**Kick-off: compact substation, 500 kVA**

Utilities and factory owners want to add supply points without building a switch room. They need a factory-built outdoor kiosk that arrives by lorry with the 11 kV ring switchgear, transformer and low-voltage distribution board already inside. We plan 120 a year. This is a mid-priced product: cost counts, but safety and uptime sell it. Processes and suppliers are open.

**Duty**
- 500 kVA continuous, 11 kV to 433 V, 50 Hz.
- Two 630 A ring circuits and one protected transformer circuit.
- Four outgoing feeders, fused at 250 A.
- 11 kV side: 20 kA for 1 s, 75 kV impulse.

**Site**
- Outdoors: IP23, temperature class 20 K, wind pressure 700 Pa with the doors shut.
- If the transformer holds a liquid, a leak must stay inside the kiosk, all of it.
- The customer provides a level frame of 180 mm steel channel over a cable trench. We weld to it.
- Each ring cable is three single cores, ending on type C outer cones to EN 50181. Every ring core and feeder cable enters from below through an M63 gland.
- A fitter must be able to climb into the trench from inside, through at least 500 x 500 mm.

**Transport**
- At most 4.5 m long, 2.55 m wide and 2.9 m high.
- At most 5.5 t ready for service, lifted complete by a crane with a spreader frame.

**Use and service**
- All equipment is worked from outside, through doors. Doors open at least 120 degrees and stay there against a 150 N push at the free edge.
- Nobody may reach 11 kV terminals or cable ends until that circuit is switched off and earthed.
- Switching speed must not depend on the operator's hand.
- The transformer, switchgear and board can each be exchanged on site by crane, without cutting.

---

**1. What the ratings fix**

500 kVA is 500 000 / (1.732 x 433) = 667 A on the low side and 26 A at 11 kV. The ring carries 630 A. I allow 6.25 kW of transformer losses. Wind at 700 Pa pulls 1.4 kN on a door leaf of 2.04 m². For lifting I take the full 5.5 t, hanging on two diagonal points.

**2. Three rooms in a row**

The ring main unit is 1020 wide and the LV board 1660. Side by side at one end they need 2680 mm, more than the 2550 allowed. So the rooms follow each other on a 3800 x 2100 base: LV board, transformer, switchgear.

The transformer measures 920 x 1440 over its fins. Lengthwise, in a room of 1520, it would leave 40 mm at each end. Crosswise it leaves 300 for air and connections. The switchgear stands to one side of its room, which leaves space for a 590 x 580 manhole.

**3. Oil, with the base as its sump**

A dry transformer avoids leaks, but its windings would stand in the damp, dusty air that the louvres admit. I choose a sealed oil tank of 470 litres. Two sheets welded into the base frame catch it: 2.20 x 2.09 x 0.125 = 0.57 m³, about 0.55 after the cross members. Slotted floors let the oil down, and a hatch takes a pump hose.

The core section is 28 400 mm² gross. At 9.6 V a turn this gives about 1.6 T. The LV foil carries 667 / 264 = 2.5 A/mm².

**4. Getting 6 kW out**

The fins have about 17 m² of surface. To carry 6.25 kW at a 20 K air rise takes 6250 / (1.2 x 1005 x 20) = 0.26 m³/s. The four transformer doors have 240 louvres, about 0.2 m² in all, so air must enter at 1.3 m/s. The draught of a room this low cannot drive that, so fans in the ceiling blow into the roof space. The air leaves through downward slots under the eaves. Two fans serve the transformer and one each end room. I estimate 1500 m³/h through the transformer room, a rise of about 12 K.

**5. A gas tank for the ring switches**

Open switchgear needs about 120 mm of air round every bare part and suffers from damp. A welded stainless tank of SF6 holds all three ways in a 1020 mm cabinet. The price is a strong greenhouse gas that must be recovered at end of life. A 100 mm bursting disc vents through a duct into the trench.

Ring copper is 40 x 6.35. At an 11 mm bolt hole 184 mm² remain, so 20 kA is 109 A/mm², roughly 65 K in one second. The transformer way has three striker fuses, which trip its switch.

**6. The spring switches, not the hand**

Each way has one shaft with three positions 60 degrees apart: on, off, earthed. One spring lies between two cranks. Its rate is 38 N/mm; it is shortened 30 mm at rest and 51 mm at dead centre, so it pushes with 1.1 and then 1.9 kN. The lever takes a crank to dead centre while the blades stand still, and the spring throws them. A lever fixed to the shaft would be simpler, but a slow hand would draw an arc.

**7. Earth first, then open**

A cable cover comes off only when its way is earthed, because a finger on it is held until a bar can drop into the earth crank. The fuse switch releases a key only when earthed. That key frees the bolt of the mesh guards behind the transformer doors.

**8. Doors against suction**

There are twelve leaves in 1.9 mm sheet. In a pair, one leaf traps the other, so two lock rods carry the free edges of both: 714 N each at the edge. The rods stand 88 and 132 mm further in, so the worse one takes 714 x 960 / 828 = 828 N. The rod stands 23.5 mm from its guide to the middle of its keeper, and 828 x 23.5 / 83 mm³ = 234 MPa. S235 would be almost at yield, so the 22 x 4.76 rods are S355.

A stay stops each leaf at 135 degrees, and its collar drops into a hole at about 133. A push of 150 N on a 960 leaf puts 1.9 kN into the stay, because its line passes only 77 mm from the hinge.

**9. A roof that lifts off**

Rolling units out through the doors means raising them over a sill 95 mm above the floor, with no room for a hook. Instead the roof comes off in one piece, once its wiring is drawn out of the partition beams and four M12 bolts are undone. The transformer, ring main unit and board then rise on the crane.

The kiosk itself hangs on four 44.3 mm pins. With 27 kN at 30 mm from the frame, bending is 95 MPa in S355. The eaves overhang the pins, so the spreader must be wider than the roof.

**10. The low-voltage side**

Copper bars of 60 x 6.35 run to an 800 A breaker. Beside a 13.5 mm hole they carry 667 / 295 = 2.3 A/mm². Four fused switch strips feed the customer.

**How it is made, at 120 a year**

- Frame, doors, roof, cabinets: laser cut or punched, folded, welded and coated. This volume does not pay for press tools. Folds need reliefs at the corners.
- Base rails, skids, tubes: sawn stock.
- Copper bars: laser cut, bent where needed, most of them tinned or silvered.
- Spindles, bushes and most stems: turned.
- Switchgear bushings and fuse canisters: epoxy cast round their contacts. Transformer bushings: porcelain.
- Core: mitred strip, stacked. Windings: foil and wire.
- Bought: breaker, fuse strips, HV fuses, fans, lamps, hinges, handles, seals, tap switch, valves, cable elbows, sensors and controls.

**Order of assembly**

1. Weld and paint the base; lay the floors.
2. Bolt on the sill ring, posts and partitions.
3. Build and fill the transformer; build the gas tank and its cabinet; build the board.
4. Lower all three in; connect the bars, 11 kV cables, earths and the board's control wiring.
5. Fit the head ring, doors and mesh guards.
6. Bolt on the roof; draw in the wiring of fans, lamps, switches and trips; test.

**Check against the brief**

- 500 kVA continuous: conductors sized; heat run to be tested.
- Ring 630 A, 20 kA for 1 s, 75 kV: to be tested.
- Four feeders at 250 A: met one by one. Together they could ask for 1000 A, and the transformer gives 667, so the breaker's trip unit must be set to that.
- IP23: louvres open about 8 mm and eaves slots 10 mm; spray to be tested. Insects can pass.
- Temperature class 20 K: to be tested.
- Wind 700 Pa: the lock rods hold, at 234 MPa in S355. The leaves are not shown to hold. Under suction the free edge of a single 960 leaf spans 2.1 m between them, and 714 x 2.1 / 8 = 187 N m on its 33 mm flange makes some 250 MPa or more, where DC01 may yield. The single 800 leaves come close to this. An upright stiffener must be added along the free edge of every single leaf and sized; its bowing is to be tested.
- Leak retention: volume met, 0.55 m³ for 0.47; the sump's welds are to be tested. A jet from a split fin could leave by the door louvres. Splash plates must hang on the mesh guards, between the fins and the louvres, where they swing clear of the tap switch, and drain inward to the slotted floor; the air flow has to be worked out again with them.
- Foundation: met; flat channel base rails to weld down.
- Cables: met; type C cones, and an M63 hole for each core and feeder.
- Trench access: met, 590 x 580 for 500 x 500.
- Size: met, 4000 x 2310 x 2606 over the roof, within 4500 x 2550 x 2900.
- Mass: met by estimate, 4650 kg with oil against 5500; to be weighed.
- Lifting: the pins hold, at 95 MPa; the base frame, hung on two diagonal points, is to be tested.
- Doors: angle met, held at about 133 degrees where 120 are asked; the 150 N push is to be tested.
- Worked from outside: met; the farthest handle, on the tap switch, is about 620 mm inside its door.
- Access to 11 kV: met at the covers and mesh guards by the interlocks. Missed behind the switchgear: the cable boxes have no back panel, so an arm can reach in under the gas tank. Each box must be closed behind its cables by a steel panel screwed on from inside, with grommets for the transformer cables. Another gap remains: no interlock stops an operator from earthing a ring cable that is live from its far end. Only the voltage indicators, a padlock on the socket and the switching schedule guard against it. The earth contacts and their spring must therefore be sized and tested to close onto 2.5 x 20 = 50 kA peak, perhaps at the cost of a heavier lever.
- Switching speed: set by the spring; to be tested.
- Exchange by crane: met, through the open roof. The board has no lifting eyes and must be slung by its frame. Four lifting eyes must be added to the top of that frame, sized for the board's weight.
- Uptime: not shown. With one of the transformer's two fans stopped, half the air would warm by about 25 K; the load this still allows has to be worked out.
- Cost: not costed; parts and hours must be priced before release.

To the buyer: the model that follows does not yet have the back panels, the splash plates, the door edge stiffeners, the board's lifting eyes or earth contacts proved against a live cable. All five hold up its release.

design.py (build123d, millimetres) builds the pieces and their assembly, and ends with product, the parts list, where each made piece names the folder of its shop programs. Its other words: bodies: what moves as one, the first standing still; joins: how the copies of a body hold; joints: a tree, each at 0 in the pose drawn; stops: copies that meet at the end of a range; loops: pins that close a linkage; couples: gears, screws, belts and cables; followers: pushed along until they touch; springs: their two ends; order: each copy with the way it comes from, and how far; show: about six seconds of the product at work; set: formed after fitting; bends: pressed aside as the other moves; yearly: how many are made in a year; spec: the ratings, loads, sizes and flows of such a product; drives: what moves each axis; tools: tool points with their payload; harnesses: wires and cables with their ends, holds and runs, cut to length; fills: oil, gas, sand, potting or vacuum in a vessel, not drawn. Part 1 of 7:

FILE: design.py
"""Compact substation, 11 kV / 433 V, 500 kVA: a steel kiosk with ring main unit (+x), oil transformer and LV board (-x)."""

from collections import namedtuple
from math import acos, atan2, cos, degrees, dist, pi, radians, sin, sqrt, tan

from build123d import *


# ---- Stock and holes
LIGHT_T, SKIN_T, FRAME_T, PLATE_T, BAR_T, THICK_T, FOOT_T, PAD_T = 1.52, 1.9, 3.04, 4.76, 6.35, 7.94, 9.53, 12.7  # sheet gauges
HEAVY_BEND_R = 10  # inside radius in sheet over 6 mm; thinner sheet bends at one thickness
PANEL_BEND_R, EAVE_BEND_R, FRAME_BEND_R = 3, 6, 4.5  # inside radii on the long brake
SMALL_TUBE, LARGE_TUBE, WIDE_TUBE, TUBE_WALL, TAPPED_WALL = 25.4, 38.1, 50.8, 2, 3
CLEAR = {4: 4.5, 5: 5.5, 6: 6.6, 8: 9, 10: 11, 12: 13.5, 16: 17.5}  # clearance hole for each thread
TAPPING_D, TAPPING_PILOT, TAPPING_CLEAR = 4.8, 3.8, 5.5
TAP_RUN_OUT = 4  # a blind hole is so much deeper than its thread
ACCESS_D = 18  # a screw passes the near wall of a tube and bears on the far one, so that it cannot crush it
BOTH = (-1, 1)

# ---- Body. Along a wall u runs to the right as seen from outside, and v inward from the face of the posts.
LENGTH, WIDTH, SET_BACK = 3800, 2100, 10
WALL_X, WALL_Y = LENGTH / 2 - SET_BACK, WIDTH / 2 - SET_BACK
CORNER_POST_W, MID_POST_W, REBATE, LIP = 80, 170, 40, 25
LV_LEAF_W, TX_LEAF_W, WIDE_LEAF_W = 800, 760, 960
LV_POST_X = -WALL_X + CORNER_POST_W + LV_LEAF_W + MID_POST_W / 2
MV_POST_X = WALL_X - CORNER_POST_W - WIDE_LEAF_W - MID_POST_W / 2
ROOM_X = (LV_POST_X + MV_POST_X) / 2  # middle of the transformer room
SILL_Z, OPENING_H = 200, 2150
DOOR_Z, HEAD_Z = SILL_Z + OPENING_H / 2, SILL_Z + OPENING_H

# ---- Base and floors
BASE_H, BASE_FLANGE, BASE_WALL = 127, 76.2, 6.35
FLOOR_Z = BASE_H + FRAME_T
LIFT_PIN_X, LIFT_PIN_D, LIFT_HEAD_D, LIFT_PIN_OUT, PIN_PLATE_IN = 1680, 44.3, 69.85, 40, 55
LIFT_HEAD_H, LIFT_SHANK_L = 10, 102
EARTH_PAD_X, EARTH_PAD = 1320, (80, 70)
PAD_WINDOW = (EARTH_PAD[1] + 16, EARTH_PAD[0] + 16)  # two more pads rise through the floors
CROSS_FLANGE = 70  # cross members
BEAM_W, BEAM_H = 60, 120  # partition beams
PARTITION_CROSS_X = [ROOM_X + side * (TX_LEAF_W + BEAM_W / 2) for side in BOTH]
SKID_BOLT_X, SKID_Y = 335, 350  # transformer's feet, from its middle
BOARD_X, BOARD_D, BOARD_BOLT_Y = -1650, 700, 580  # front, depth and feet of the LV board
BOARD_CROSS_X = [BOARD_X + LARGE_TUBE / 2, BOARD_X + BOARD_D - LARGE_TUBE / 2]
EARTH_EAR, EARTH_EAR_AT = 94, (75, BOARD_BOLT_Y)
BASE_EARTH_AT = (BOARD_CROSS_X[1] - EARTH_EAR_AT[0], -EARTH_EAR_AT[1])
RMU_X, RMU_Y, RMU_BOLT_X, RMU_BOLT_Y = 800, -320, (60, 730), 486  # middle of the ring main unit's back; its feet from there
RMU_CROSS_X = [RMU_X + x for x in RMU_BOLT_X]
FLOOR_SCREW_Y, BEAM_BOLT_Y = 900, (300, 800)
FLOOR_X, FLOOR_Y, TX_FLOOR_L, FLOOR_GAP = 1849, 999, 1650, 2
FLOOR_SLOT, FLOOR_SLOT_PITCH, FLOOR_ROW_PITCH, END_SLOT_X = (90, 10), 125, 80, (1690, 1770)
MANHOLE_AT, MANHOLE, MANHOLE_COVER = (sum(RMU_CROSS_X) / 2, 545), (590, 580), (760, 660)
GRIP_SPAN, GRIP_H, GRIP_D, GRIP_R = 200, 40, 7.938, 16
GLAND_HOLE_D, GLAND_SCREWS, RING_CORE_PITCH = 63.4, (150, 470), 80  # gland hole M63
GLAND_PLATES, GLAND_WINDOWS = {"LV": (180, 500), "MV": (180, 586)}, {"LV": (120, 440), "MV": (120, 570)}
FEEDER_COUNT, FEEDER_PITCH, FEEDER_Y, WAY_PITCH = 4, 100, 575, 340
LV_GLAND_AT, MV_GLAND_AT = (-1500, 535), (1380, RMU_Y - WAY_PITCH / 2)
SUMP_X, SUMP_L = -290, 2200  # middle and length; it holds all the transformer's oil
SUMP_HATCH, SUMP_HATCH_AT = 100, (-544, 640)

# ---- Sill and head rings, posts, partitions
RAIL_H, RAIL_FOOT_V, RAIL_TOP_V = SILL_Z - BASE_H, 40, 100
SILL_BOLT_V, SIDE_BOLT_U, END_BOLT_U = 18, (550, 1700), (800,)
POST_BOLT_V, MID_POST_BOLT_U, CORNER_BOLT_U = 20, 35, 58
GUSSET_LEG, ROOF_PIN_IN, ROOF_PIN_D, ROOF_BOLT_Y, ROOF_BOLT_L = 170, 35, 15.875, 965, 100
ROOF_PIN_TIP = (6, 15)  # diameter, length of the cone
ROOF_PIN_AT = (WALL_X - RAIL_FOOT_V - ROOF_PIN_IN, WALL_Y - RAIL_FOOT_V - ROOF_PIN_IN)  # and in the opposite corner
PANEL_Z, PANEL_D, PANEL_EDGE_Y, MULLION_W = FLOOR_Z + BEAM_H, 40, 996, 120
PANEL_H = 2 * (DOOR_Z - PANEL_Z)
PANEL_SCREW_Y, PANEL_SCREW_IN = (200, 850), 24
LINK_Z, LINK_PITCH, BAR_W = 1600, 180, 60
BAR_WINDOW, WINDOW_PLATE, WINDOW_SCREWS = (680, 120), (760, 180), (720, 100)
MV_CABLE_Z, MV_CABLE_D, CONE_PITCH, GROMMET_HOLE_D = 330, 22, 105, 36
SPARE_WAY_Y = 195  # a blanked cable hole in the MV partition

# ---- Doors. hand is -1 for hinges on the left; a "lap" leaf is trapped by the "pair" leaf beside it.
Door = namedtuple("Door", "name wall u width hand kind")
LV_DOOR_U, MV_DOOR_U = WALL_X - CORNER_POST_W - LV_LEAF_W / 2, WALL_X - CORNER_POST_W - WIDE_LEAF_W / 2
DOORS = [
    Door("front LV door", "front", -LV_DOOR_U, LV_LEAF_W, -1, "single"),
    Door("front left door", "front", ROOM_X - TX_LEAF_W / 2, TX_LEAF_W, -1, "lap"),
    Door("front right door", "front", ROOM_X + TX_LEAF_W / 2, TX_LEAF_W, 1, "pair"),
    Door("front MV door", "front", MV_DOOR_U, WIDE_LEAF_W, 1, "single"),
    Door("MV left door", "MV", -WIDE_LEAF_W / 2, WIDE_LEAF_W, -1, "lap"),
    Door("MV right door", "MV", WIDE_LEAF_W / 2, WIDE_LEAF_W, 1, "pair"),
    Door("back MV door", "back", -MV_DOOR_U, WIDE_LEAF_W, -1, "single"),
    Door("back left door", "back", -ROOM_X - TX_LEAF_W / 2, TX_LEAF_W, -1, "lap"),
    Door("back right door", "back", -ROOM_X + TX_LEAF_W / 2, TX_LEAF_W, 1, "pair"),
    Door("back LV door", "back", LV_DOOR_U, LV_LEAF_W, 1, "single"),
    Door("LV left door", "LV", -WIDE_LEAF_W / 2, WIDE_LEAF_W, -1, "lap"),
    Door("LV right door", "LV", WIDE_LEAF_W / 2, WIDE_LEAF_W, 1, "pair"),
]
DOOR_GAP, LEAF_D, DOOR_SWING = 4, 33, 135
FLANGE_SLIT = 2.5  # the long flanges of a leaf are folded in halves and welded up with its corners
LOUVRE_L, LOUVRE_W, LOUVRE_H, LOUVRE_COUNT, LOUVRE_PITCH = 125, 16, 10, 10, 32
BANK_COUNT, BANK_PITCH, BANK_Z, TX_BANK_DROP = 3, 210, 625, 20
STIFFENER_Z, STIFFENER_W, STIFFENER_CROWN, STIFFENER_D, STIFFENER_END = 312, 180, 120, 25, 16
STIFFENER_SLOT, STIFFENER_SLOT_END = (140, 35), 110
SEAL_W, SEAL_GRIP, SEAL_SQUEEZE = 11, 8, 2.5
HINGE_PITCH, HINGE_OUT, HINGE_H, HINGE_SCREW_U, HINGE_SCREW_Z = 835, 12, 64, 23, 16
LOCK_IN, LOCK_FACE, LOCK_BODY, LOCK_D, LOCK_TURN = 110, (100, 200), (88, 170), 50, 90
LOCK_BOSSES, LOCK_BACK_V, LOCK_BRACKET = [(0, 65), (0, -65)], 74, (84, 192)
CAM_R, CAM_PIN_D = 25, 6
CAM_RISE = CAM_R * sin(radians(LOCK_TURN / 2))
ROD_U, ROD_V, ROD_W, ROD_BITE, ROD_GUIDE_Z = 21.5, 56.3, 22, 20, 1028
ROD_TIP, ROD_BEVEL = OPENING_H / 2 - LIP + ROD_BITE - CAM_RISE, (3, 10)
STAY_PIVOT_U, STAY_PIVOT_V, STAY_SLOT_V, STAY_L, STAY_W, STAY_RAIL_U = 215, 80, 58, 370, 30, (60, 605)  # u from the hinge
STAY_RAIL_Z, STAY_ARM_Z, STAY_PIN_D, STAY_COLLAR = 239, SILL_Z + LIP + 0.5, 12, (15.875, 6)
STAY_HEAD, STAY_SHOULDER, STAY_TAIL_D, STAY_SET_HEAD = (22.225, 3), (16, BAR_T + 1), 12, (17, 3)  # the pivot rivet: diameters and lengths
SENSOR_V, SENSOR_D, SENSOR_H, SENSOR_THREAD, SENSOR_TAIL = 75, 30, 20, (12, 1), 48
SENSOR_GAP = 4  # from its end face to the target
STRIKER_U, STRIKER_L, STRIKER_V, STRIKER_Z = 330, 170, 95, HEAD_Z - LIP - SENSOR_H - SENSOR_GAP
POCKET_W, POCKET_D, POCKET_Z, POCKET_LOW, POCKET_HIGH = 270, 32, -145, 230, 320

# ---- Mesh guards behind the transformer doors
GUARD_V, GUARD_HINGE_U, GUARD_H, GUARD_GAP, GUARD_SWING = 102, 720, 2014, 3, 95
GUARD_W, GUARD_OPENING_H, GUARD_POST_H = GUARD_HINGE_U - 2 * GUARD_GAP, GUARD_H + 16, 2240
GUARD_HINGE_Z, GUARD_BOLT_Z = 750, 1095
MESH_PITCH, MESH_WIRE, MESH_CELLS = (25.4, 76.2), 3, (27, 26)
DROP_BOLT_U, DROP_BOLT_OUT, DROP_BOLT_D, DROP_BOLT_LIFT = 16, 10, 10, 30
GUARD_TAB, GUARD_SENSOR_U, GUARD_FLAG_H = (50, 44), 150, 38

# ---- Roof, from its underside
ROOF_Z, ROOF_L, ROOF_W, FASCIA_H, ROOF_PITCH = HEAD_Z + RAIL_H, 4000, 2310, 58, 6
RIDGE_H = FASCIA_H + ROOF_W / 2 * tan(radians(ROOF_PITCH))
BAY_L, SOFFIT_X, SOFFIT_Y, EAVE_LIP, CAP_W = 1000, 1770, 920, 30, 50
SOFFIT_SLOT, SOFFIT_SLOT_PITCH, SOFFIT_SLOT_IN = (60, 10), 45, 52
CEILING_X, CEILING_Y, CEILING_TOP = 1800, 950, SKIN_T + LIGHT_T
PURLIN_S, RAFTER_L = 590, 1125  # down the slope from the ridge
RAFTER_HEEL = SMALL_TUBE * tan(radians(ROOF_PITCH))
SLEEVE_D, SLEEVE_BORE, SLEEVE_THREAD, SLEEVE_TOP, TIE_L = 25.4, 14, (16, 28), 87, 2246
RIB_Y, RIB_L = (285, 670), 1860
FAN_X, FAN_PLATE, FAN_SCREWS, FAN_D, FAN_RPM = (395, 1430), 396, 424, 330, 1400
GRILLE_RINGS, GRILLE_PITCH, GRILLE_WIRE, GRILLE_Z = 18, 10, 2, 13  # finger guard on the side of the room
LAMP, LAMP_SCREW_PITCH, END_LAMP_X, ROOM_LAMP_AT = (600, 44, 45), 570, 1742, (345, 800)

# ---- Transformer, from the middle of its foot; its length lies along y
SKID_L, SKID_W, SKID_H = 760, 101.6, 50.8
TANK_W, TANK_L, TANK_TOP, LID, GASKET_T = 480, 1180, 1156, (580, 1280), 4
LID_GASKET_T = 5  # the tank's walls rise through the rim and stop the lid when the gasket has given a fifth
TANK_FOOT, LID_Z = SKID_H + BAR_T, TANK_TOP + PAD_T + GASKET_T + THICK_T
TANK_WALL_T, TANK_BELT_Z = THICK_T, 940  # the fins hand their pressure to the bands of wall below and above them; a belt backs the upper one
OIL_LITRES = 470  # filled to the lid under vacuum; the fins flex as it swells
LID_BOLT_IN, LID_BOLT_COUNT = 22, (5, 10)
FIN_T, FIN_GAP, FIN_PITCH, FIN_Z, FIN_H, FIN_END, FIN_RIM, FIN_STRAP_W = 1.21, 7, 50, 150, 780, 25, 15, 40
SIDE_FINS, END_FINS = (22, 220), (6, 130)  # count, depth
CORE_STEPS = [(190, 62), (170, 105), (140, 142), (100, 173), (60, 190)]  # strip width, stack
CORE_D, LIMB_PITCH, CORE_WINDOW_H, CORE_FOOT_L, CORE_FOOT_W, CORE_FOOT_T = 190, 350, 540, 454, 70, 22
CORE_FOOT_Z = TANK_FOOT + 3  # core and coils hang from the lid; the feet only steady them
YOKE_Z = (CORE_FOOT_Z + CORE_FOOT_T + CORE_D / 2, CORE_FOOT_Z + CORE_FOOT_T + 1.5 * CORE_D + CORE_WINDOW_H)
COIL_Z, COIL_H, COIL_BLOCK_H, COIL_BLOCK_W, OIL_GROOVE = sum(YOKE_Z) / 2, 484, 47, 55, (100, 38)
FORMER_D, LV_COIL_D, HV_COIL_D, DUCT, DUCT_STICKS = 204, (212, 254), (278, 336), 6, 16
COIL_BULGE, PHASE_BARRIER_W, PHASE_BARRIER_T = 8, 230, 3  # the coils stand out toward -x over the start bar
HV_BULGE = COIL_BULGE + DUCT  # the finish bar fills the oil duct, so the barrier is packed up to keep 12 to the 11 kV winding
Winding = namedtuple("Winding", "turns wire cover volts amps")
LV_WINDING, HV_WINDING, CORE_SHEET_T = Winding(26, (440, 0.6), "bare", 250, 667), Winding(1144, 2.7, "enamel", 11000, 15.2), 0.27  # star and delta
CLAMP_L, CLAMP_H, CLAMP_FLANGE, YOKE_BOLT_Y, TIE_ROD_X, TIE_ROD_L = 1060, 152.4, 50.8, 490, 124, 620
CLAMP_RISE = COIL_H / 2 + COIL_BLOCK_H + CLAMP_H / 2
LEAD_W, LEAD_X, STAR_X, LEAD_TOP, LEAD_RISE, STAR_RISE = 40, -172, -198, 1075, 36, 20
START_BAR_X, FINISH_BAR_X = -LV_COIL_D[0] / 2, 2 - LV_COIL_D[1] / 2 - COIL_BULGE  # their inner faces
LV_BUSHING_X, LV_HOLE_D, LV_STEM_D, LV_PORCELAIN_H, LV_UNDER_H, FLAG_Z, FLAG_T = -130, 56, 30, 75, 42, (105, 160, 265), 12
LID_INSERT, LID_INSERT_R = (130, 670), 50
HV_BUSHING_X, HV_PITCH, HV_HOLE_D, HV_STUD_CIRCLE, HV_FLANGE_Z, HV_TAIL, HV_TOP, HV_CAP_H = 110, 290, 74, 123, 24, -90, 260, 16
SHED_D, SHED_Z, HV_STUD_TOP, HV_STUD_L = 140, (85, 145, 205), 45, 50
LV_COLLAR_D, LV_THREAD_Z, LV_STEM_TOP, LV_STEM_TAP, FINE_PITCH = 44.45, LV_PORCELAIN_H - 6, FLAG_Z[0] + 39, 24, 2
FLAG_W, FLAG_EAR, FLAG_SOCKET, FLAG_SLIT, FLAG_BOLT_AT = 44.45, 46.2, 47, (2, 38), (28, FLAG_Z[0] + 18)
HV_STEM_D, HV_STEM_HEAD, HV_STEM_TOP, HV_THREAD_L, HV_CAP_D, HV_CAP_RELIEF_D = 11.112, (20, 8), HV_TOP + 65, 67, 57.15, 13
LV_SEAL_BORE, HV_SEAL_BORE, STEM_SEAL_CORD, STEM_SEAL_DROP = 28, 9.5, 6, 8.4  # a ring between each stem and the mouth of its porcelain keeps the oil in
SEAL_SEAT, GLAND_SPIGOT, STEM_NUT = 8, 6, (50, 15)  # the leg of the ring's conical seat; the nut's flats and height
BUSHING_GASKET_T = 4.8  # before the porcelain squeezes it
BAR_HOLES, LINK_END_Z = (20, 60), 1490  # bar end 60, DIN 43673
PALM_HOLES_Z = [LINK_END_Z + z - FLOOR_Z - LID_Z for z in BAR_HOLES]
RELIEF_AT, FILLER_AT, THERMOMETER_AT, TAP_AT, LUG_Y = (-40, 480), (-130, 400), (-130, -420), (20, -420), 570
TAP_BODY_D, TAP_FLANGE_D, TAP_TURN, FITTING_D, SOCKET_D, SOCKET_L, DRAIN_Z = 80, 126, 60, 30, 50.8, 20, 100
TAP_NECK, TAP_NUT = (85, 28), (110, 16)  # thread M85 x 2 and its ring nut: diameters and lengths

# ---- Ring main unit, from the middle of its back on the floor; its front is toward +x
RMU_D, RMU_W, RMU_H, HOOD_X, HOOD_H, HOOD_SLOPE, COVER_D = 790, 1020, 1380, 520, 35, 40, 18
RMU_RAIL_Z = (70, 720, RMU_H - LARGE_TUBE / 2)
RMU_INSIDE, RMU_FRONT = RMU_W - 2 * SKIN_T, RMU_D - COVER_D
COVER_Z, FASCIA_Z, COVER_SCREW_IN, COVER_GAP = (10, 719), (721, RMU_H - 6), 12, 4
FUSE_COVER_Z, FUSE_FASCIA_Z, LONG_SCREW_AT = (COVER_Z[1], 1066), (1068, FASCIA_Z[1]), (-140, 1085)
SIDE_COVER, SIDE_COVER_AT, SIDE_COVER_SCREWS, WALL_HOLE_X, WALL_HOLE_Z = (254, 135, 12), (583, 452), 220, 348, (85, 264, 454)
GAS_X, GAS_Z = (30, 360, 680), (450, 720, 1375)  # tank: back, lower front, upper front; floor, step, top
GAS_T, GAS_END_T, GAS_W, GAS_LITRES = PLATE_T, THICK_T, RMU_INSIDE - 2 * THICK_T, 480  # for gas at 1.2 bar absolute
BACK_RIB_Z, BACK_RIB_D, GAS_RIB_Y, GAS_RIB_D, LOW_RIB_H, LIFT_EYE_X = (760, 1070), 70, 160, 50, 25, 380
DISC_X, DISC_D, VENT_DUCT, VENT_SLOT = 195, 100, 152.4, (130, 14)  # an arc in the tank blows down into the cable trench
RMU_EARTH_Z, RMU_EARTH_Y, RMU_EARTH_W, FLOOR_PAD_Z = 485, -400, 40, PAD_T - FRAME_T
RMU_PAD_AT = (RMU_CROSS_X[0], RMU_Y + RMU_EARTH_Y)
TANK_EARS = [(14, 724), (14, 1132), (14, 1344), (696, 780), (696, 1330)]
PHASE_X, PHASE_PITCH, SHAFT_Z, SHAFT_FLATS, SWITCH_STEP = 230, 120, 1190, 22.225, 60  # on, off, earthed
SHAFT_X, SPINDLE_X, SPINDLE_D, BUSH_X, BUSH_D, JOURNAL_D = (37, 50, 560), (530, 786.3), 35, (652, 692), 50.8, 20
SPINDLE_GROOVE, SPINDLE_TAP, SPINDLE_NECK_D, HEX_PILOT, HEX_RELIEF = (30, 4), 18, 28, 22.5, 4
BLADE_R, BLADE_W, BLADE_BOLT_R, BLADE_BEVEL, TONGUE_W, CONTACT_R = 97, 40, 50, (5, 1.5, 62), 30, 76  # bevel: width, depth, start
EARTH_RAIL_R, EARTH_RAIL_Y, COMB_Z, COMB_Y = 135, (-62, -22), 1114, (-30, 50)
MV_BAR_Z, MV_BAR_W, STRAP_W, STANDOFF_D, BOSS_L = 1310, 40, 20, 31.75, 20
STANDOFF_STUD, THREAD_RELIEF = 16, (7.8, 3)
STANDOFF_L = (PHASE_X - PHASE_PITCH - BAR_T / 2 - GAS_X[0] - GAS_T - BOSS_L, PHASE_PITCH - BAR_T)
CONE_Z, CONE_FLANGE_T, CONE_COLLAR_D, CONE_FOOT, CONE_SOCKET_L, PIN_SOCKET_D, PIN_SOCKET_PRESS = 580, 15, 70, 32, 29, 12, 0.08
SEAT_GASKET_T, SEAT_GAP, CANISTER_STOP_D = 4, 3.2, 106  # a shoulder meets the pad when the gasket has given a fifth
SEAT_CLAMP_T, CONE_BOLT_AT, CANISTER_BOLTS = FOOT_T, (85, 54), [(140, 30), (75, -70), (0, 120)]  # the bolts also stand mirrored
CONE_SEAT, FUSE_SEAT, STEM_END = GAS_X[1] + PAD_T + SEAT_GAP, GAS_X[2] + PAD_T + SEAT_GAP, PHASE_X + BAR_T / 2
CONES = {"C": (56, 46, 90, 25.4), "A": (32.5, 31, 48, 19.05)}  # outer cones, EN 50181: foot, tip, length; stem
FUSE_AT, FUSE_Z, FUSE_X, FUSE_L, FUSE_CAP = [(-80, 70), (0, -70), (80, 70)], 890, 265, 292, (45, 33)  # HV fuse 292, IEC 60282-1
FUSE_FRONT = FUSE_X + FUSE_CAP[1] + FUSE_L
FUSE_RING_X, CUP_X = FUSE_FRONT + FUSE_CAP[1] / 2, (FUSE_X - 8, FUSE_FRONT + FUSE_CAP[1] + 8)  # the backs of the two cups
CANISTER_D, CANISTER_BORE, CANISTER_NECK, FUSE_RING_L, FUSE_LUG_R = 80, 58, 98, 25, 47
Spring = namedtuple("Spring", "wire outer active_coils free_length fitted_length")
BLADE_SPRING = Spring(1.8, 11, 4, 18.5, 15)  # 115 N
BLADE_COLLAR, BLADE_STUD_END, STUD_THREAD_L, STUD_RELIEF = (9.525, 6), 33, 14, (4.6, 1.6)
CHUTE_W, CHUTE_SLOT, CHUTE_Y, CHUTE_Z, CHUTE_SEAT = 32, 19, (-20, 70), (68, 108, 144), 4  # from the shaft: foot, roof of the slot, top
CONTACT_BAND, BAND_T, BAND_PRESS, BAND_SLIT, CUP_STEM_D, STEM_TAP = (8, 1.5), 0.3, 0.2, 9, 20, 20
PLUG_SOCKET, PLUG_X, PLUG_THREAD = (CUP_STEM_D + 0.5, 22), (735, 749), (64, 3, 18)  # flange; thread: diameter, pitch, length
STRIKER_HEAD_D, STRIKER_FLANGE, STRIKER_ROD_D, PULL_NECK_D, PULL_NECK_X = 87, (101, 6.5), 14.3, 18, (RMU_D + 1, RMU_D + 14)
REAR_BAND_X, FRONT_BAND_X, RING_BAND_X = FUSE_X + 19, FUSE_FRONT + 6, FUSE_FRONT + 18
CLEAT_X, CLEAT_Z, CLEAT_D, CLEAT_BORE, CLEAT_H = MV_GLAND_AT[0] - RMU_X, 180, 65, 38, 40
GAUGE_AT, GAUGE_D, INDICATOR_AT, INDICATOR = (-100, 1290), 63, (90, 1300), (92, 45)

# ---- Switch mechanism. One spring lies between two cranks: the main crank at -y works on and off, the earth crank at +y off and earthed.
# The lever turns a crank as far as dead centre while the blades stand still; the spring then throws it, and its fork takes the blades along.
CRANK_REACH, CRANK_DROP, CRANK_TURN, CRANK_PIN, CRANK_PIN_D = 112, 38, 120, (35, -49), 15.875  # a crank's angle counts from closed
CRANK_Y, CRANK_Z = CRANK_REACH * cos(radians(CRANK_DROP)), SHAFT_Z - CRANK_REACH * sin(radians(CRANK_DROP))
FORK_X, FORK_D, HORN_R, HORN_W, HORN_ROOT, HORN_ANGLES, TOOTH_R, TOOTH_ANGLE = 733.5, 96, 75, 15, 30, (-80, 36), 72, 108
DRIVE_ARM_R, DRIVE_ARM_W, DRIVE_ARM_ANGLES, PILLAR_D, PILLAR_Z = 50, 16, (52, 248), 50.8, SHAFT_Z + 54.6
BEARING_X, BEARING_Z, BEARING_PAD, PIVOT_D = (750 - BAR_T, 750), (1073, 1215), (216, 40), 16
CRANK_PIVOT_X, CRANK_PIVOT_D = (GAS_X[2] + 1, GAS_X[2] + PAD_T + 0.3), PIVOT_D - 0.1  # ground after hardening
CRANK_SHAFT_D, CRANK_NECK_D, LEVER_SOCKET_X, LEVER_SOCKET_D, LEVER_NOTCH, LOST_MOTION = 31.75, 20, (760, 782), 19.5, (9.525, 10), 75
TOGGLE_X, TOGGLE_HEAD, TOGGLE_SPIGOT, TOGGLE_SLEEVE, TOGGLE_STEM = 712, (38.1, 26), (24, 36), (22, 95), (14, 108)
TOGGLE_SEATS = (TOGGLE_HEAD[1] / 2, 30)  # the ends of the spring, from the main pin and from the earth pin
SWITCH_SPRING = Spring(6, 38, 10.5, 141, None)  # 1150 to 1940 N: 41 N m at the lever, 19 N m at the blades as they go home
SHUTTER_X, SHUTTER_R, SHUTTER_ANGLE, SHUTTER_SPREAD, SHUTTER_FLATS, MARK_R = 783.5, 116, -30, 14, 12.7, 32
HASP, SOCKET_HOLE_D, KEYHOLE_ANGLE = (230, 50, 24), 33, 106
LEVER_D, LEVER_LEGS, LEVER_BEND_R, LEVER_PIN, LEVER_AT = 19.05, (320, 110), 40, (8, 30, 16), (620, 850)  # pin: diameter, length, from the tip

# ---- Interlocks, fuse trip and the earth behind the fuses
INTERLOCK_X, INTERLOCK_Y, INTERLOCK_W, INTERLOCK_DROP, INTERLOCK_HOLE_D, INTERLOCK_GROOVE = 753, 146, 20, 8, 10, (26, 5.5)
INTERLOCK_WINDOW, COVER_SLANT, COVER_TILT, COVER_HOOK, FINGER_TIP_X, PEG, PEG_Y = (660, 677.6), 30, 1.3, (72, 24), 725, (8, 60), 120
COVER_PIVOT = (RMU_FRONT - LARGE_TUBE + 2 * TAPPED_WALL, RMU_RAIL_Z[0] + LARGE_TUBE / 2 - 2 * TAPPED_WALL)  # the centre of the bottom rail's rear corner
LATCH_Z, LATCH_D, LATCH_CUP, LATCH_SHAFT_D, LATCH_CAM = 685, 51, 14, 10, (23, 16, 4)  # cam: reach, width, thickness
KEY_AT, KEY_THREAD, KEY_LOCK_D, KEY_THROW = (145, 1140), (16, 1.5), 22, 8
LATCHED = 180 - TOOTH_ANGLE  # the fuse way's main crank waits here, past dead centre, with its tooth on the pawl
FLAP_AT, FLAP_X, FLAP_DROP, FLAP_BACK, FLAP_SWING, FLAP_SCREW = (720, 1064), PLUG_X[1] + STRIKER_FLANGE[1], 19, (-18, 2), 30, (10, 25, 8, 7)
FLAP_SEATS_Y, PAWL_BITE, PAWL_SLOPE = (GAS_RIB_Y + THICK_T / 2 - WAY_PITCH, GAS_W / 2 - WAY_PITCH), 3.5, 14
KNOB_AT, KNOB_D, KNOB_NECK_D, KNOB_SEAT, KNOB_SPIGOT_D, KNOB_X = (-146, 818), 19.05, 10, FLAP_X + FRAME_T, 7, (RMU_D + 2, RMU_D + 14)
TRIP_COIL_Z, TRIP_COIL, TRIP_STROKE, TRIP_TERMINALS_AT, TRIP_TERMINALS = 913, (56, 30), 12, (702, 190), (30, 24)
MODULE, SECTOR_TEETH, SECTOR_PITCHES, FLANK_ANGLE, BACKLASH = 4, 29, range(-1, 12), 20, 0.5  # teeth of the whole wheel, and those that are cut
SECTOR_R = MODULE * SECTOR_TEETH / 2
KNIFE_LINK_W, KNIFE_X, KNIFE_Z, KNIFE = 48, (SHAFT_X[1], 170), (730, 915, 1050, 1350), (250, 30)  # heights: edge, two bends, top
KNIFE_STROKE, KNIFE_BRAID_Y = SECTOR_R * radians(2 * SWITCH_STEP), -50
GUIDE_Y, GUIDE_Z, GUIDE_D, GUIDE_NECK, GUIDE_HEAD_H, KEYHOLE_DROP = SECTOR_R - MODULE + KNIFE_LINK_W / 2, (1095, 765), 19.05, (10, BAR_T + 0.5), 5, 15
CLIP_FOOT_T, BAIL_AT, BAIL_WIRE, BAIL_HOLE_D = 1.4, (52.5, 35), 3, 6  # the bail's holes: radius and angle from a cone

# ---- LV board, from the middle of its front on the floor
BOARD_W, BOARD_H, INCOMER_W = 1660, 2000, 700
UPRIGHT_Y = (INCOMER_W / 2, (BOARD_W - LARGE_TUBE) / 2)
BAY_Y, BAY_W = (INCOMER_W + BOARD_W) / 4, (BOARD_W - INCOMER_W) / 2  # feeders at +y, auxiliaries at -y
BUS_X, BUS_Z, BUS_PITCH, NEUTRAL_Z, BUS_Y = 170, 805, 185, 300, (-395, 800)
SUPPORT_D, SUPPORT_Z, SUPPORT_BOLT_Z = 220, (230, 1060), (270, 1020)
BREAKER, BREAKER_Z, BREAKER_FACE, BREAKER_BOLTS, POLE_PITCH = (270, 378, 350), 1220, (300, 260), (160, 408), 115
PAD_END_X, LOWER_PAD_Z, BREAKER_PAD_T, DROPPER_X = 410, 1320, 12, 300
FEEDER_Z, FEEDER_PIVOT, FEEDER_SWING = (-400, 300), (-215, -270), 60  # NH2 strip, from the middle bar's face
EARTH_BAR_Z, EARTH_BAR_W, EARTH_LUG_Y = 150, 40, (-740, -660, -580, -500, -420, -270, -90, 90)
CONTROL_Z, CONTROL_H, DIN_RAIL_Z, DIN_RAIL_L, DIN_RAIL_H, DIN_SCREW_PITCH, MODULE_W = 1500, 540, (1650, 1350), 250, 7.5, 225, 18
METER_Z, METER_CUTOUT, CT_X, AUX_FUSE_X, LINK_CRANK_X = 1740, 92, -1135, -1200, (-880, -1090)
BOARD_SCREW_PITCH, TOP_SCREW_PITCH, BOARD_EXIT = 360, 540, (-200, -BAY_Y)
DIN_DEVICES = {"Control breaker": 3, "Fan contactor": 2, "Thermostat": 2, "Hygrostat": 2}  # widths in modules
DIN_TERMINALS = {"Terminal strip": 4, "Heater": 4}

# ---- Wiring
TRUNK_Y, TRUNK_DROP, TIE_HOLE_D, TIE_BRIDGE, LEAD_HOLE_D = 590, 6.5, 6, 20, 18
CEILING_TIES = {"a": (60, 300, "Y"), "b": (250, TRUNK_Y, "X"), "c": (520, TRUNK_Y, "X"), "d": (920, TRUNK_Y, "X"), "e": (1230, TRUNK_Y, "X"),
                "f": (1540, TRUNK_Y, "X"), "g": (1685, 400, "Y"), "h": (1685, -150, "Y"), "i": (1685, -600, "Y"), "j": (200, -740, "Y"),
                "k": (1480, 860, "Y"), "l": (1480, -860, "Y"), "m": (1670, 640, "X"), "n": (330, -830, "X")}  # half of the roof
FAN_BOX_AT, STUD_COLLAR_H, BOND_U, BOND_Z, BOND_L = (172, 172), 8, (80, 120), 2270, 480
TERMINATION_L, TERMINATION_RISE, LUG_T, LEAD_CLEAT, LEAD_GROOVE, LEAD_TIE_Y = 270, 16, 3, (46, 960, 80), (30, 120), 70
LEAD_CLEAT_Z, SUPPORT_TIE, FLOOR_TIE_AT = COIL_Z + COIL_H / 2 + COIL_BLOCK_H + 24, (95, 50), (-1200, 480)
TANK_STUD_AT, RMU_STUD_AT, AUX_TAP_Y, CONTROL_HOLE_Z, ROOF_TERMINALS = (545, 100), (200, 120), -320, 1510, (82, 24)
SENSE_TAP_X, SENSE_RISER_Y, CORE_EARTH_Y = CONE_SEAT + 28, (135, -165), 420
ELBOW_PIN_D, ELBOW_GRIP, ELBOW_OUT, ELBOW_DROP, RISER_OUT, RISER_TIES = 7.9, 0.5, 85, 190, 180, {620: CONE_PITCH, 1300: HV_PITCH}  # height: spacing of the cables


# ======================================== Sketches and features ========================================
# A sketch across one axis has the other two, in the order x, y, z, as its coordinates.

X, Y, Z = Vector(1, 0, 0), Vector(0, 1, 0), Vector(0, 0, 1)
CUT, KEEP = Mode.SUBTRACT, Mode.INTERSECT
CENTRE = [(0, 0)]


def about(size, middle=0):
    """The two ends of a size that lies about a middle."""
    return middle - size / 2, middle + size / 2


def row(count, pitch, middle=0):
    return [middle + (k - (count - 1) / 2) * pitch for k in range(count)]


def grid(firsts, seconds):
    return [(a, b) for a in firsts for b in seconds]


def mirrored(*values):
    return sorted(side * value for value in values for side in BOTH)


def polar(radius, angle):
    return radius * cos(radians(angle)), radius * sin(radians(angle))


def outline(points):
    with BuildSketch() as sketch:
        Polygon(*points, align=None)
    return sketch.sketch


def circles(d, spots=CENTRE):
    with BuildSketch() as sketch:
        with Locations(*spots):
            Circle(d / 2)
    return sketch.sketch


def rectangles(w, h, spots=CENTRE, radius=0, angle=0):
    with BuildSketch() as sketch:
        with Locations(*spots):
            RectangleRounded(w, h, radius, rotation=angle) if radius else Rectangle(w, h, rotation=angle)
    return sketch.sketch


def slots(length, width, spots=CENTRE, angle=0):
    with BuildSketch() as sketch:
        with Locations(*spots):
            SlotOverall(length, width, rotation=angle)
    return sketch.sketch


def hexagon(flats):
    with BuildSketch() as sketch:
        RegularPolygon(flats / 2, 6, major_radius=False)
    return sketch.sketch


def sector(radius, start, end):
    with BuildSketch() as sketch:
        with BuildLine():
            arc = CenterArc((0, 0), radius, start, end - start)
            Polyline(arc @ 1, (0, 0), arc @ 0)
        make_face()
    return sketch.sketch


def box_section(w, h, wall=TUBE_WALL):
    with BuildSketch() as sketch:
        RectangleRounded(w, h, 2 * wall)
        RectangleRounded(w - 2 * wall, h - 2 * wall, wall, mode=CUT)
    return sketch.sketch


def channel_section(flange, height, wall):
    """Rolled channel with its back on the second axis."""
    with BuildSketch() as sketch:
        Rectangle(flange, height, align=(Align.MIN, Align.CENTER))
        with Locations((wall, 0)):
            Rectangle(flange, height - 2 * wall, align=(Align.MIN, Align.CENTER), mode=CUT)
    return sketch.sketch


def beside(points, distance):
    """The line that runs at a distance to the left of the points."""
    line = [Vector(*point) for point in points]
    lefts = [Z.cross(b - a).normalized() for a, b in zip(line, line[1:])]
    moved = [p + (a + b) * (distance / (1 + a.dot(b))) for p, a, b in zip(line, lefts[:1] + lefts, lefts + lefts[-1:])]
    return [(p.X, p.Y) for p in moved]


def band(points, width):
    """A strip of even width along a centre line."""
    return outline(beside(points, -width / 2) + beside(points, width / 2)[::-1])


def folded(points, t, inner=None):
    """Section of bent sheet: one face runs through the points, and the metal lies to their left."""
    inner, other = inner or (t if t < 6 else HEAVY_BEND_R), beside(points, t)
    with BuildSketch() as sketch:
        Polygon(*points, *other[::-1], align=None)
        for k in range(1, len(points) - 1):
            a, b, c = (Vector(*point) for point in points[k - 1:k + 2])
            inside, outside = (other[k], points[k]) if (b - a).cross(c - b).Z > 0 else (points[k], other[k])
            fillet(sketch.vertices().sort_by_distance((*inside, 0))[0], inner)
            fillet(sketch.vertices().sort_by_distance((*outside, 0))[0], inner + t)
    return sketch.sketch


def trough(width, depth, t, inner):
    """Folded U with its back on the first axis."""
    return folded([(-width / 2, depth), (-width / 2, 0), (width / 2, 0), (width / 2, depth)], t, inner)


def pad(axis, span, section, mode=Mode.ADD):
    """Extrudes a sketch along an axis, from one end of the span to the other."""
    plane, way = {"X": (Plane.YZ.offset(span[0]), X), "Y": (Plane.XZ.offset(-span[0]), Y), "Z": (Plane.XY.offset(span[0]), Z)}[axis]
    extrude(plane.location * section, amount=span[1] - span[0], dir=way, mode=mode)


def pocket(axis, span, section):
    pad(axis, span, section, CUT)


def holes(axis, span, d, spots=CENTRE):
    if spots:
        pocket(axis, span, circles(d, spots))


def block(xs, ys, zs, mode=Mode.ADD):
    with Locations((sum(xs) / 2, sum(ys) / 2, sum(zs) / 2)):
        Box(abs(xs[1] - xs[0]), abs(ys[1] - ys[0]), abs(zs[1] - zs[0]), mode=mode)


def turned(profile, mode=Mode.ADD):
    """Revolves an outline of (radius, z) about z."""
    revolve(Plane.XZ.location * outline(profile), Axis.Z, mode=mode)


def stepped(start, *steps, mode=Mode.ADD):
    """A shaft along z from start: each step is a diameter and the z at which it ends."""
    starts = [start] + [end for _, end in steps]
    turned([(0, start), *[(d / 2, z) for (d, end), begin in zip(steps, starts) for z in (begin, end)], (0, starts[-1])], mode)


def pan(width, height, depth, t, inner=PANEL_BEND_R):
    """Sheet with its face on y = 0 and four flanges toward +y, relieved at the corners."""
    pad("Z", about(height - 2 * (inner + t)), trough(width, depth, t, inner))
    pad("X", about(width - 2 * (inner + t)), Rot(Z=-90) * trough(height, depth, t, inner))


def make_tube(length, w, h):
    """Sawn box section along x."""
    with BuildPart() as part:
        pad("X", about(length), box_section(w, h))
    return part.part


def make_plate(w, h, t):
    with BuildPart() as part:
        pad("Z", (0, t), rectangles(w, h))
    return part.part


def make_ring(outside, bore, height):
    with BuildPart() as part:
        pad("Z", (0, height), circles(outside))
        holes("Z", (0, height), bore)
    return part.part


# ======================================== Standard parts ========================================

HEX_FLATS = {6: 10, 8: 13, 10: 16, 12: 18, 16: 24}
BOLT_HEAD_H = {6: 4, 8: 5.3, 10: 6.4, 12: 7.5, 16: 10}
NUT_H = {6: 5.2, 8: 6.8, 10: 8.4, 12: 10.8, 16: 14.8}
WASHER_NUT_RISE = 3
COVER_SCREW, LONG_COVER_SCREW = (8, COVER_D, 6, 8), (8, RMU_D - BEARING_X[1], 6, 6)  # shoulder and thread, each with its length
BUTTON_HEAD = {6: (10.5, 3.3, 4), 8: (14, 4.4, 5)}  # diameter, height, key


def make_bolt(d, length):
    with BuildPart() as part:
        pad("Z", (0, BOLT_HEAD_H[d]), hexagon(HEX_FLATS[d]))
        pad("Z", (-length, 0), circles(d))
    return part.part


def make_nut(d):
    with BuildPart() as part:
        pad("Z", (0, NUT_H[d]), hexagon(HEX_FLATS[d]))
        holes("Z", (0, NUT_H[d]), d)
    return part.part


def make_shoulder_screw(shoulder, length, d, thread_length):
    """Its shoulder seats on the frame, so that the head cannot dish a cover or pinch a pivot."""
    with BuildPart() as part:
        stepped(-length - thread_length, (d, -length), (shoulder, 0), (shoulder + 6, 4))
        chamfer(part.edges().sort_by(Axis.Z)[-1], 1)
        pocket("Z", (1, 4), hexagon(4))
    return part.part


def make_washer_nut():
    """M12, with a captive conical washer that keeps a bar joint tight."""
    nut = make_nut(12)
    with BuildPart() as part:
        turned([(6.5, 0), (14.5, 0), (14.5, 2), (9, WASHER_NUT_RISE), (6.5, WASHER_NUT_RISE)])
        with Locations((0, 0, WASHER_NUT_RISE)):
            add(nut)
    return part.part


def make_washer_bolt(d, length, washer):
    """With a captive washer of a diameter and a thickness."""
    with BuildPart() as part:
        stepped(-length, (d, 0), washer)
        pad("Z", (0, washer[1] + BOLT_HEAD_H[d]), hexagon(HEX_FLATS[d]))
    return part.part


def make_lock_nut():
    with BuildPart() as part:
        add(make_nut(6))
        add(make_ring(9.4, 6, 7))
    return part.part


def make_button_screw(d, length):
    head, height, key = BUTTON_HEAD[d]
    with BuildPart() as part:
        turned([(0, -length), (d / 2, -length), (d / 2, 0), (head / 2, 0), (0.44 * head, height / 2), (0.65 * key, height), (0, height)])
        pocket("Z", (height / 3, height), hexagon(key))
    return part.part


def make_cap_screw(d, length):
    with BuildPart() as part:
        stepped(-length, (d, 0), (1.5 * d + 1, d))
        pocket("Z", (d / 2, d), hexagon(d - 2))
    return part.part


def make_tapping_screw(length):
    with BuildPart() as part:
        turned([(0, -length), (0.5, -length), (TAPPING_D / 2, 3.8 - length), (TAPPING_D / 2, 0), (4.55, 0), (4.55, 2.3), (3.05, 4), (0, 4)])
        for angle in (0, 90):
            pocket("Z", (2, 4), rectangles(4.6, 1, angle=angle))
    return part.part


def make_rod(d, start, end):
    with BuildPart() as part:
        pad("Z", (start, end), circles(d))
    return part.part


def make_dowel(d, length):
    with BuildPart() as part:
        pad("Z", (0, length), circles(d))
        chamfer(part.edges().filter_by(GeomType.CIRCLE), d / 10)
    return part.part


# ======================================== Base and floors ========================================


def mitres(half):
    """Plan of a rail whose outer face, at v = -SET_BACK, ends half to each side."""
    return outline([(-half, -SET_BACK), (half, -SET_BACK), (half - 200, 200 - SET_BACK), (200 - half, 200 - SET_BACK)])


def make_base_rail(length):
    with BuildPart() as part:
        pad("X", about(length), Pos(-SET_BACK, BASE_H / 2) * channel_section(BASE_FLANGE, BASE_H, BASE_WALL))
        pad("Z", (0, BASE_H), mitres(length / 2), KEEP)
        holes("Z", (BASE_H - BASE_WALL, BASE_H), 10, grid(mirrored(*(SIDE_BOLT_U if length == LENGTH else END_BOLT_U)), [SILL_BOLT_V]))  # M10
        if length == LENGTH:
            holes("Y", (-SET_BACK, 0), LIFT_PIN_D + 0.2, grid(mirrored(LIFT_PIN_X), [BASE_H / 2]))
    return part.part


def make_cross_member(t, taps):
    """Folded channel whose web reaches into the side rails and lets oil pass there; taps gives the y of the holes of each thread"""
    half = CROSS_FLANGE / 2
    with BuildPart() as part:
        pad("Y", about(WIDTH - 2 * BASE_FLANGE), folded([(half, BASE_H), (-half, BASE_H), (-half, SKIN_T), (half, SKIN_T)], t))
        block((-half, t - half), about(WIDTH - 2 * BASE_WALL), (24, BASE_H - 24))
        for d, ys in taps.items():
            holes("Z", (BASE_H - t, BASE_H), d, grid([0], ys))
    return part.part


def make_board_bearer():
    return make_cross_member(PLATE_T, {8: mirrored(FLOOR_SCREW_Y), 10: mirrored(BOARD_BOLT_Y)})


def make_earth_bearer():
    """Carries the back of the board; the ear on its flange takes the board's earth pad."""
    channel, flange = make_board_bearer(), (BASE_H - PLATE_T, BASE_H)
    with BuildPart() as part:
        add(channel)
        pad("Z", flange, rectangles(EARTH_EAR, EARTH_EAR, [EARTH_EAR_AT], 5))
    return part.part


def make_partition_bearer():
    return make_cross_member(PLATE_T, {8: mirrored(*BEAM_BOLT_Y)})


def make_transformer_bearer():
    return make_cross_member(THICK_T, {8: mirrored(FLOOR_SCREW_Y), 12: mirrored(SKID_Y)})


def make_rmu_bearer():
    return make_cross_member(PLATE_T, {8: [*mirrored(FLOOR_SCREW_Y), MANHOLE_AT[1]], 10: about(2 * RMU_BOLT_Y, RMU_Y)})


def make_sump_sheet():
    """Half of the sump's floor, with the dam at its end. Welded tight all round, the two halves make the base frame one tank"""
    end = SUMP_L / 2
    with BuildPart() as part:
        pad("Y", about(WIDTH - 2 * BASE_FLANGE), folded([(0, 0), (end, 0), (end, BASE_H)], SKIN_T, PANEL_BEND_R))
        block((end - SKIN_T, end), about(WIDTH - 2 * BASE_WALL), (BASE_WALL, BASE_H - BASE_WALL))
    return part.part


def make_lifting_pin():
    with BuildPart() as part:
        stepped(LIFT_PIN_OUT - LIFT_HEAD_H - LIFT_SHANK_L, (LIFT_PIN_D, LIFT_PIN_OUT - LIFT_HEAD_H), (LIFT_HEAD_D, LIFT_PIN_OUT))
    return part.part


def make_pin_plate():
    with BuildPart() as part:  # carries the inner end of a lifting pin
        pad("Y", (0, FOOT_T), rectangles(80, BASE_H - 2 * BASE_WALL))
        holes("Y", (0, FOOT_T), LIFT_PIN_D + 0.2)
    return part.part


def make_earth_pad():
    with BuildPart() as part:
        pad("Y", (-PAD_T, 0), rectangles(*EARTH_PAD, radius=4))
        holes("Y", (-PAD_T, 0), 12)  # M12 for an earth strip; the pad is left bare
    return part.part


def make_transformer_floor():
    """One half of the floor, slotted so that spilt oil runs into the sump, which is pumped out through the hatch."""
    with BuildPart() as part:
        block(about(TX_FLOOR_L), (FLOOR_GAP / 2, FLOOR_Y), (0, FRAME_T))
        rows = [y for y in row(10, FLOOR_ROW_PITCH, 470) if abs(y - SKID_Y) > 40]
        spots = [spot for spot in grid(row(11, FLOOR_SLOT_PITCH), rows) if dist(spot, SUMP_HATCH_AT) > SUMP_HATCH]
        pocket("Z", (0, FRAME_T), rectangles(*FLOOR_SLOT, spots) + rectangles(SUMP_HATCH, SUMP_HATCH, [SUMP_HATCH_AT], 5))
        holes("Z", (0, FRAME_T), CLEAR[8], grid(mirrored(SKID_BOLT_X), [FLOOR_SCREW_Y]) + grid([x - ROOM_X for x in PARTITION_CROSS_X], BEAM_BOLT_Y))
        holes("Z", (0, FRAME_T), CLEAR[12], grid(mirrored(SKID_BOLT_X), [SKID_Y]))
    return part.part


def end_floor(side, bearers, feet, gland, window):
    through = (0, FRAME_T)
    block((ROOM_X + side * (TX_FLOOR_L / 2 + FLOOR_GAP), side * FLOOR_X), about(2 * FLOOR_Y), through)
    pocket("Z", through, rectangles(*FLOOR_SLOT, grid([side * x for x in END_SLOT_X], row(14, FLOOR_SLOT_PITCH)), angle=90))
    pocket("Z", through, rectangles(*window, [gland], 10))
    holes("Z", through, 6, grid(about(GLAND_SCREWS[0], gland[0]), about(GLAND_SCREWS[1], gland[1])))  # M6
    holes("Z", through, CLEAR[8], grid(bearers, mirrored(FLOOR_SCREW_Y)))
    holes("Z", through, CLEAR[10], grid(bearers, feet))


def make_lv_floor():
    with BuildPart() as part:
        end_floor(-1, BOARD_CROSS_X, mirrored(BOARD_BOLT_Y), LV_GLAND_AT, GLAND_WINDOWS["LV"])
        holes("Z", (0, FRAME_T), TIE_HOLE_D, grid([FLOOR_TIE_AT[0]], about(TIE_BRIDGE, FLOOR_TIE_AT[1])))
        pocket("Z", (0, FRAME_T), rectangles(*PAD_WINDOW, [BASE_EARTH_AT], 8))
    return part.part


def make_mv_floor():
    with BuildPart() as part:
        end_floor(1, RMU_CROSS_X, about(2 * RMU_BOLT_Y, RMU_Y), MV_GLAND_AT, GLAND_WINDOWS["MV"])
        pocket("Z", (0, FRAME_T), rectangles(*VENT_SLOT, grid([RMU_X + DISC_X], row(5, 2 * VENT_SLOT[1], RMU_Y))))
        pocket("Z", (0, FRAME_T), rectangles(*PAD_WINDOW, [RMU_PAD_AT], 8))
        pocket("Z", (0, FRAME_T), rectangles(*MANHOLE, [MANHOLE_AT], 20))
        holes("Z", (0, FRAME_T), CLEAR[8], grid(RMU_CROSS_X, [MANHOLE_AT[1]]))
    return part.part

def make_manhole_cover():
    with BuildPart() as part:
        pad("Z", (0, FRAME_T), rectangles(*MANHOLE_COVER, radius=10))
        holes("Z", (0, FRAME_T), CLEAR[8], [(x - MANHOLE_AT[0], 0) for x in RMU_CROSS_X])
        holes("Z", (0, FRAME_T), GRIP_D + 0.15, grid([0], about(GRIP_SPAN)))
    return part.part


def make_grip():
    with BuildPart() as part:
        with BuildLine(Plane.YZ):
            FilletPolyline((-GRIP_SPAN / 2, 0), (-GRIP_SPAN / 2, GRIP_H), (GRIP_SPAN / 2, GRIP_H), (GRIP_SPAN / 2, 0), radius=GRIP_R)
        with BuildSketch():
            with Locations((0, -GRIP_SPAN / 2)):
                Circle(GRIP_D / 2)
        sweep()
    return part.part


def gland_holes(room):
    """One for each feeder cable, or for each core of the two ring cables."""
    return row(FEEDER_COUNT, FEEDER_PITCH) if room == "LV" else [y for way in row(2, WAY_PITCH) for y in row(3, RING_CORE_PITCH, way)]


def make_gland_plate(room):
    with BuildPart() as part:
        pad("Z", (0, FRAME_T), rectangles(*GLAND_PLATES[room], radius=6))
        holes("Z", (0, FRAME_T), GLAND_HOLE_D, grid([0], gland_holes(room)))
        holes("Z", (0, FRAME_T), CLEAR[6], grid(*map(about, GLAND_SCREWS)))
    return part.part


def make_grommet(hole, sheet, bore=0):
    """Rubber grommet in a sheet that lies on z = 0; blind where the site's cable is still to come."""
    with BuildPart() as part:
        stepped(-2, (hole + 2, 0), (hole, sheet), (hole + 10, sheet + 4))
        if bore:
            holes("Z", (-2, sheet + 4), bore)
    return part.part


# ======================================== Frame and partitions ========================================


def lock_u(width, hand):
    return -hand * (width / 2 - LOCK_IN)


def from_hinge(door, distance):
    """The u, along its wall, of a point so far from a door's hinge line."""
    return door.u + door.hand * (door.width / 2 - distance)


def post_bolts(wall):
    """The u of the bolts that hold the posts of a wall."""
    if wall in ("MV", "LV"):
        return mirrored(WALL_Y - CORNER_BOLT_U)
    side = 1 if wall == "front" else -1
    return mirrored(WALL_X - CORNER_BOLT_U) + [side * x + u for x in (LV_POST_X, MV_POST_X) for u in mirrored(MID_POST_BOLT_U)]


def sill_bolts(wall):
    return mirrored(*(END_BOLT_U if wall in ("MV", "LV") else SIDE_BOLT_U))
